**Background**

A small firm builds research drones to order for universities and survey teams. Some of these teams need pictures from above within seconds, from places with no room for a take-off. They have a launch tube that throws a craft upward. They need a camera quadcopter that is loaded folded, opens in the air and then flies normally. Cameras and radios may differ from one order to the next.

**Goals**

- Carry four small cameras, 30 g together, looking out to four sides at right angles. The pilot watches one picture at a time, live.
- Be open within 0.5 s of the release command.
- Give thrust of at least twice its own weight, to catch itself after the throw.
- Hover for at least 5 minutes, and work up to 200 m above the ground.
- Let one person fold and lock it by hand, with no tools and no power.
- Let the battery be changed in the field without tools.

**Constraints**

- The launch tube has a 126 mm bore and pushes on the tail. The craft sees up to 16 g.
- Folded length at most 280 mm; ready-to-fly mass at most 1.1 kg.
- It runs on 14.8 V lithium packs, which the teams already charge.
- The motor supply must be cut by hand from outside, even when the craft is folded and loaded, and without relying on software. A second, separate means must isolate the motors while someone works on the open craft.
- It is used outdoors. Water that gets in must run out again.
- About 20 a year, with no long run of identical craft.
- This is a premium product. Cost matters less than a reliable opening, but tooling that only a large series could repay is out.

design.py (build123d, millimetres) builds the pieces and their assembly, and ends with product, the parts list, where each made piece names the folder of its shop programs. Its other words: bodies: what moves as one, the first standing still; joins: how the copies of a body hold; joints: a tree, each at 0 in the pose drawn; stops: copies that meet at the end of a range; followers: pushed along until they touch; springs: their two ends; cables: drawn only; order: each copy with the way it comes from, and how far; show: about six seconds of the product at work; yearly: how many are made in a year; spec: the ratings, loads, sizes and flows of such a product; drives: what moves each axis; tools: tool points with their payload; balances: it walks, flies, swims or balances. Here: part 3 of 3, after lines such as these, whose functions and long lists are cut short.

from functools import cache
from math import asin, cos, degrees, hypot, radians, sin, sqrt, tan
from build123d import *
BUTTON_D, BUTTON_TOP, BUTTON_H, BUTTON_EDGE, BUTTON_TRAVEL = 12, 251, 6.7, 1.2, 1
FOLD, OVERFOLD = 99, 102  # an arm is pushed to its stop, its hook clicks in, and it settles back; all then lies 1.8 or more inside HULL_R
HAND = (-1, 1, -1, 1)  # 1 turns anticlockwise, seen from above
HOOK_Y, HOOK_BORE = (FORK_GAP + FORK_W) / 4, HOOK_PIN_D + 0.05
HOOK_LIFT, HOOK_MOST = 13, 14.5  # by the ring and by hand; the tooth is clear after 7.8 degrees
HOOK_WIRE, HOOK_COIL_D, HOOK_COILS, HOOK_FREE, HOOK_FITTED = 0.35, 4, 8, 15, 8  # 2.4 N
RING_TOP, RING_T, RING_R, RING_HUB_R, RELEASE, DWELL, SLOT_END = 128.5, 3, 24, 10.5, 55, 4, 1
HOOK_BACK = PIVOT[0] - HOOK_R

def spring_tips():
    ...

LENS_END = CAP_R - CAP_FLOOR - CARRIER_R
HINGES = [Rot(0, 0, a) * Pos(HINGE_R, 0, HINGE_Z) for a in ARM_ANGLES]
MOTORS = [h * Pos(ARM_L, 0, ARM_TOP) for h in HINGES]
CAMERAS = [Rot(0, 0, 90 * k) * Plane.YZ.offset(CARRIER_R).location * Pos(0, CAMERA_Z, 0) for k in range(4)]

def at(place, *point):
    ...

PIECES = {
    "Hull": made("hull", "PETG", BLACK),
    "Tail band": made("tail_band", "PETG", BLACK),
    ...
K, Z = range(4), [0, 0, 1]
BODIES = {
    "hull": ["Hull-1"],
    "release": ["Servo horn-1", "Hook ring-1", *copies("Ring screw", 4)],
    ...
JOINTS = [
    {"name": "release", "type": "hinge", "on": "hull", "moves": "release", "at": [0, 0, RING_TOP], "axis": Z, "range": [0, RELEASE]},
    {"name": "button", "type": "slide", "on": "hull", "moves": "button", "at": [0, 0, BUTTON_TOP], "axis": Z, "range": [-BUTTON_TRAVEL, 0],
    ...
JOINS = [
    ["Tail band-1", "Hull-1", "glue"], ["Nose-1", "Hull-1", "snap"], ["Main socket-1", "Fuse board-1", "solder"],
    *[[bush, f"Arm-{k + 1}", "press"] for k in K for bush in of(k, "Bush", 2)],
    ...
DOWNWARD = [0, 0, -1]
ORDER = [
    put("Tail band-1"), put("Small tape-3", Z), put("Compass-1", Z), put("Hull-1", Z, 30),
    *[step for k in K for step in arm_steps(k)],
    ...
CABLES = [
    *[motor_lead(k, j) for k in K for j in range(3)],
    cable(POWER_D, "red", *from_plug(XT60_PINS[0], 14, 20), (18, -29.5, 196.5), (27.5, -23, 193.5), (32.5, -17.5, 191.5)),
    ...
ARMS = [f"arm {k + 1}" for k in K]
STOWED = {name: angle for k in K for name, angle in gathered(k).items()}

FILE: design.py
product = {
    "name": "Launchable folding-arm quadcopter",
    "yearly": 20,
    "pieces": PIECES,
    "bodies": BODIES,
    "joins": JOINS,
    "joints": JOINTS,
    "stops": [*[{"joint": f"arm {k + 1}", "at": angle, "between": [f"Arm-{k + 1}", other]} for k in K for angle, other in ((0, f"Stop pad-{k + 1}"), (OVERFOLD, "Deck-1"))],
              *[{"joint": f"hook {k + 1}", "at": HOOK_MOST, "between": [f"Hook-{k + 1}", "Latch frame-1"]} for k in K]],
    "followers": [{"joint": f"hook {k + 1}", "between": [f"Hook-{k + 1}", "Hook ring-1", f"Arm-{k + 1}"], "toward": -1} for k in K],
    "springs": [
        *[{"copy": f"Arm spring-{k + 1}", "from": ["hull", at(HINGES[k], *spring_tips()[0])], "to": [f"arm {k + 1}", at(HINGES[k], *spring_tips()[1])]} for k in K],
        *[{"copy": f"Hook spring-{k + 1}", "from": ["hull", at(HINGES[k], HOOK_BACK - HOOK_FITTED, HOOK_Y, 0)], "to": [f"hook {k + 1}", at(HINGES[k], HOOK_BACK, HOOK_Y, 0)]} for k in K],
    ],
    "drives": [
        *[{"joint": f"rotor {k + 1}", "by": [f"Motor stator-{k + 1}", f"Motor magnets-{k + 1}"], "rated": 0.12, "peak": 0.2, "speed": 22000 * 6} for k in K],
        {"joint": "release", "by": ["Servo case-1", "Servo horn-1"], "rated": 0.15, "peak": 0.37, "speed": 600},
    ],
    "tools": [{"on": "Camera-4", "at": at(CAMERAS[3], 0, 0, LENS_END), "payload_kg": 0.03}],
    "balances": True,
    "cables": CABLES,
    "order": ORDER,
    "show": [
        {"move": {**STOWED, "button": -BUTTON_TRAVEL, "release": RELEASE}, "seconds": 0.8},
        {"move": {name: 15 for name in ARMS}, "seconds": 0.3},
        {"move": {"release": 0}, "seconds": 0.2},
        *[{"move": {name: OVERFOLD for name in pair}, "seconds": 0.6} for pair in (ARMS[::2], ARMS[1::2])],
        {"move": {**{name: FOLD for name in ARMS}, "button": 0}, "seconds": 0.4},
        {"move": {"release": RELEASE}, "seconds": 0.3},
        {"move": {name: 60 for name in ARMS}, "seconds": 0.2},
        {"move": {**{name: 0 for name in ARMS}, "release": 0}, "seconds": 0.4},
        {"move": {name: 0 for name in STOWED}, "seconds": 0.5},
        {"move": {f"rotor {k + 1}": HAND[k] * 2160 for k in K}, "seconds": 2.2, "steady": True},
    ],
    "spec": {"grams": 1080, "size": [None, None, BUTTON_TOP], "volts": 14.8,
             "loads": [*[{"on": f"Arm-{k + 1}", "newtons": 14, "way": Z, "at": at(MOTORS[k], 0, 0, 0)} for k in K], {"on": "Battery-1", "newtons": 32, "way": DOWNWARD}]},
}
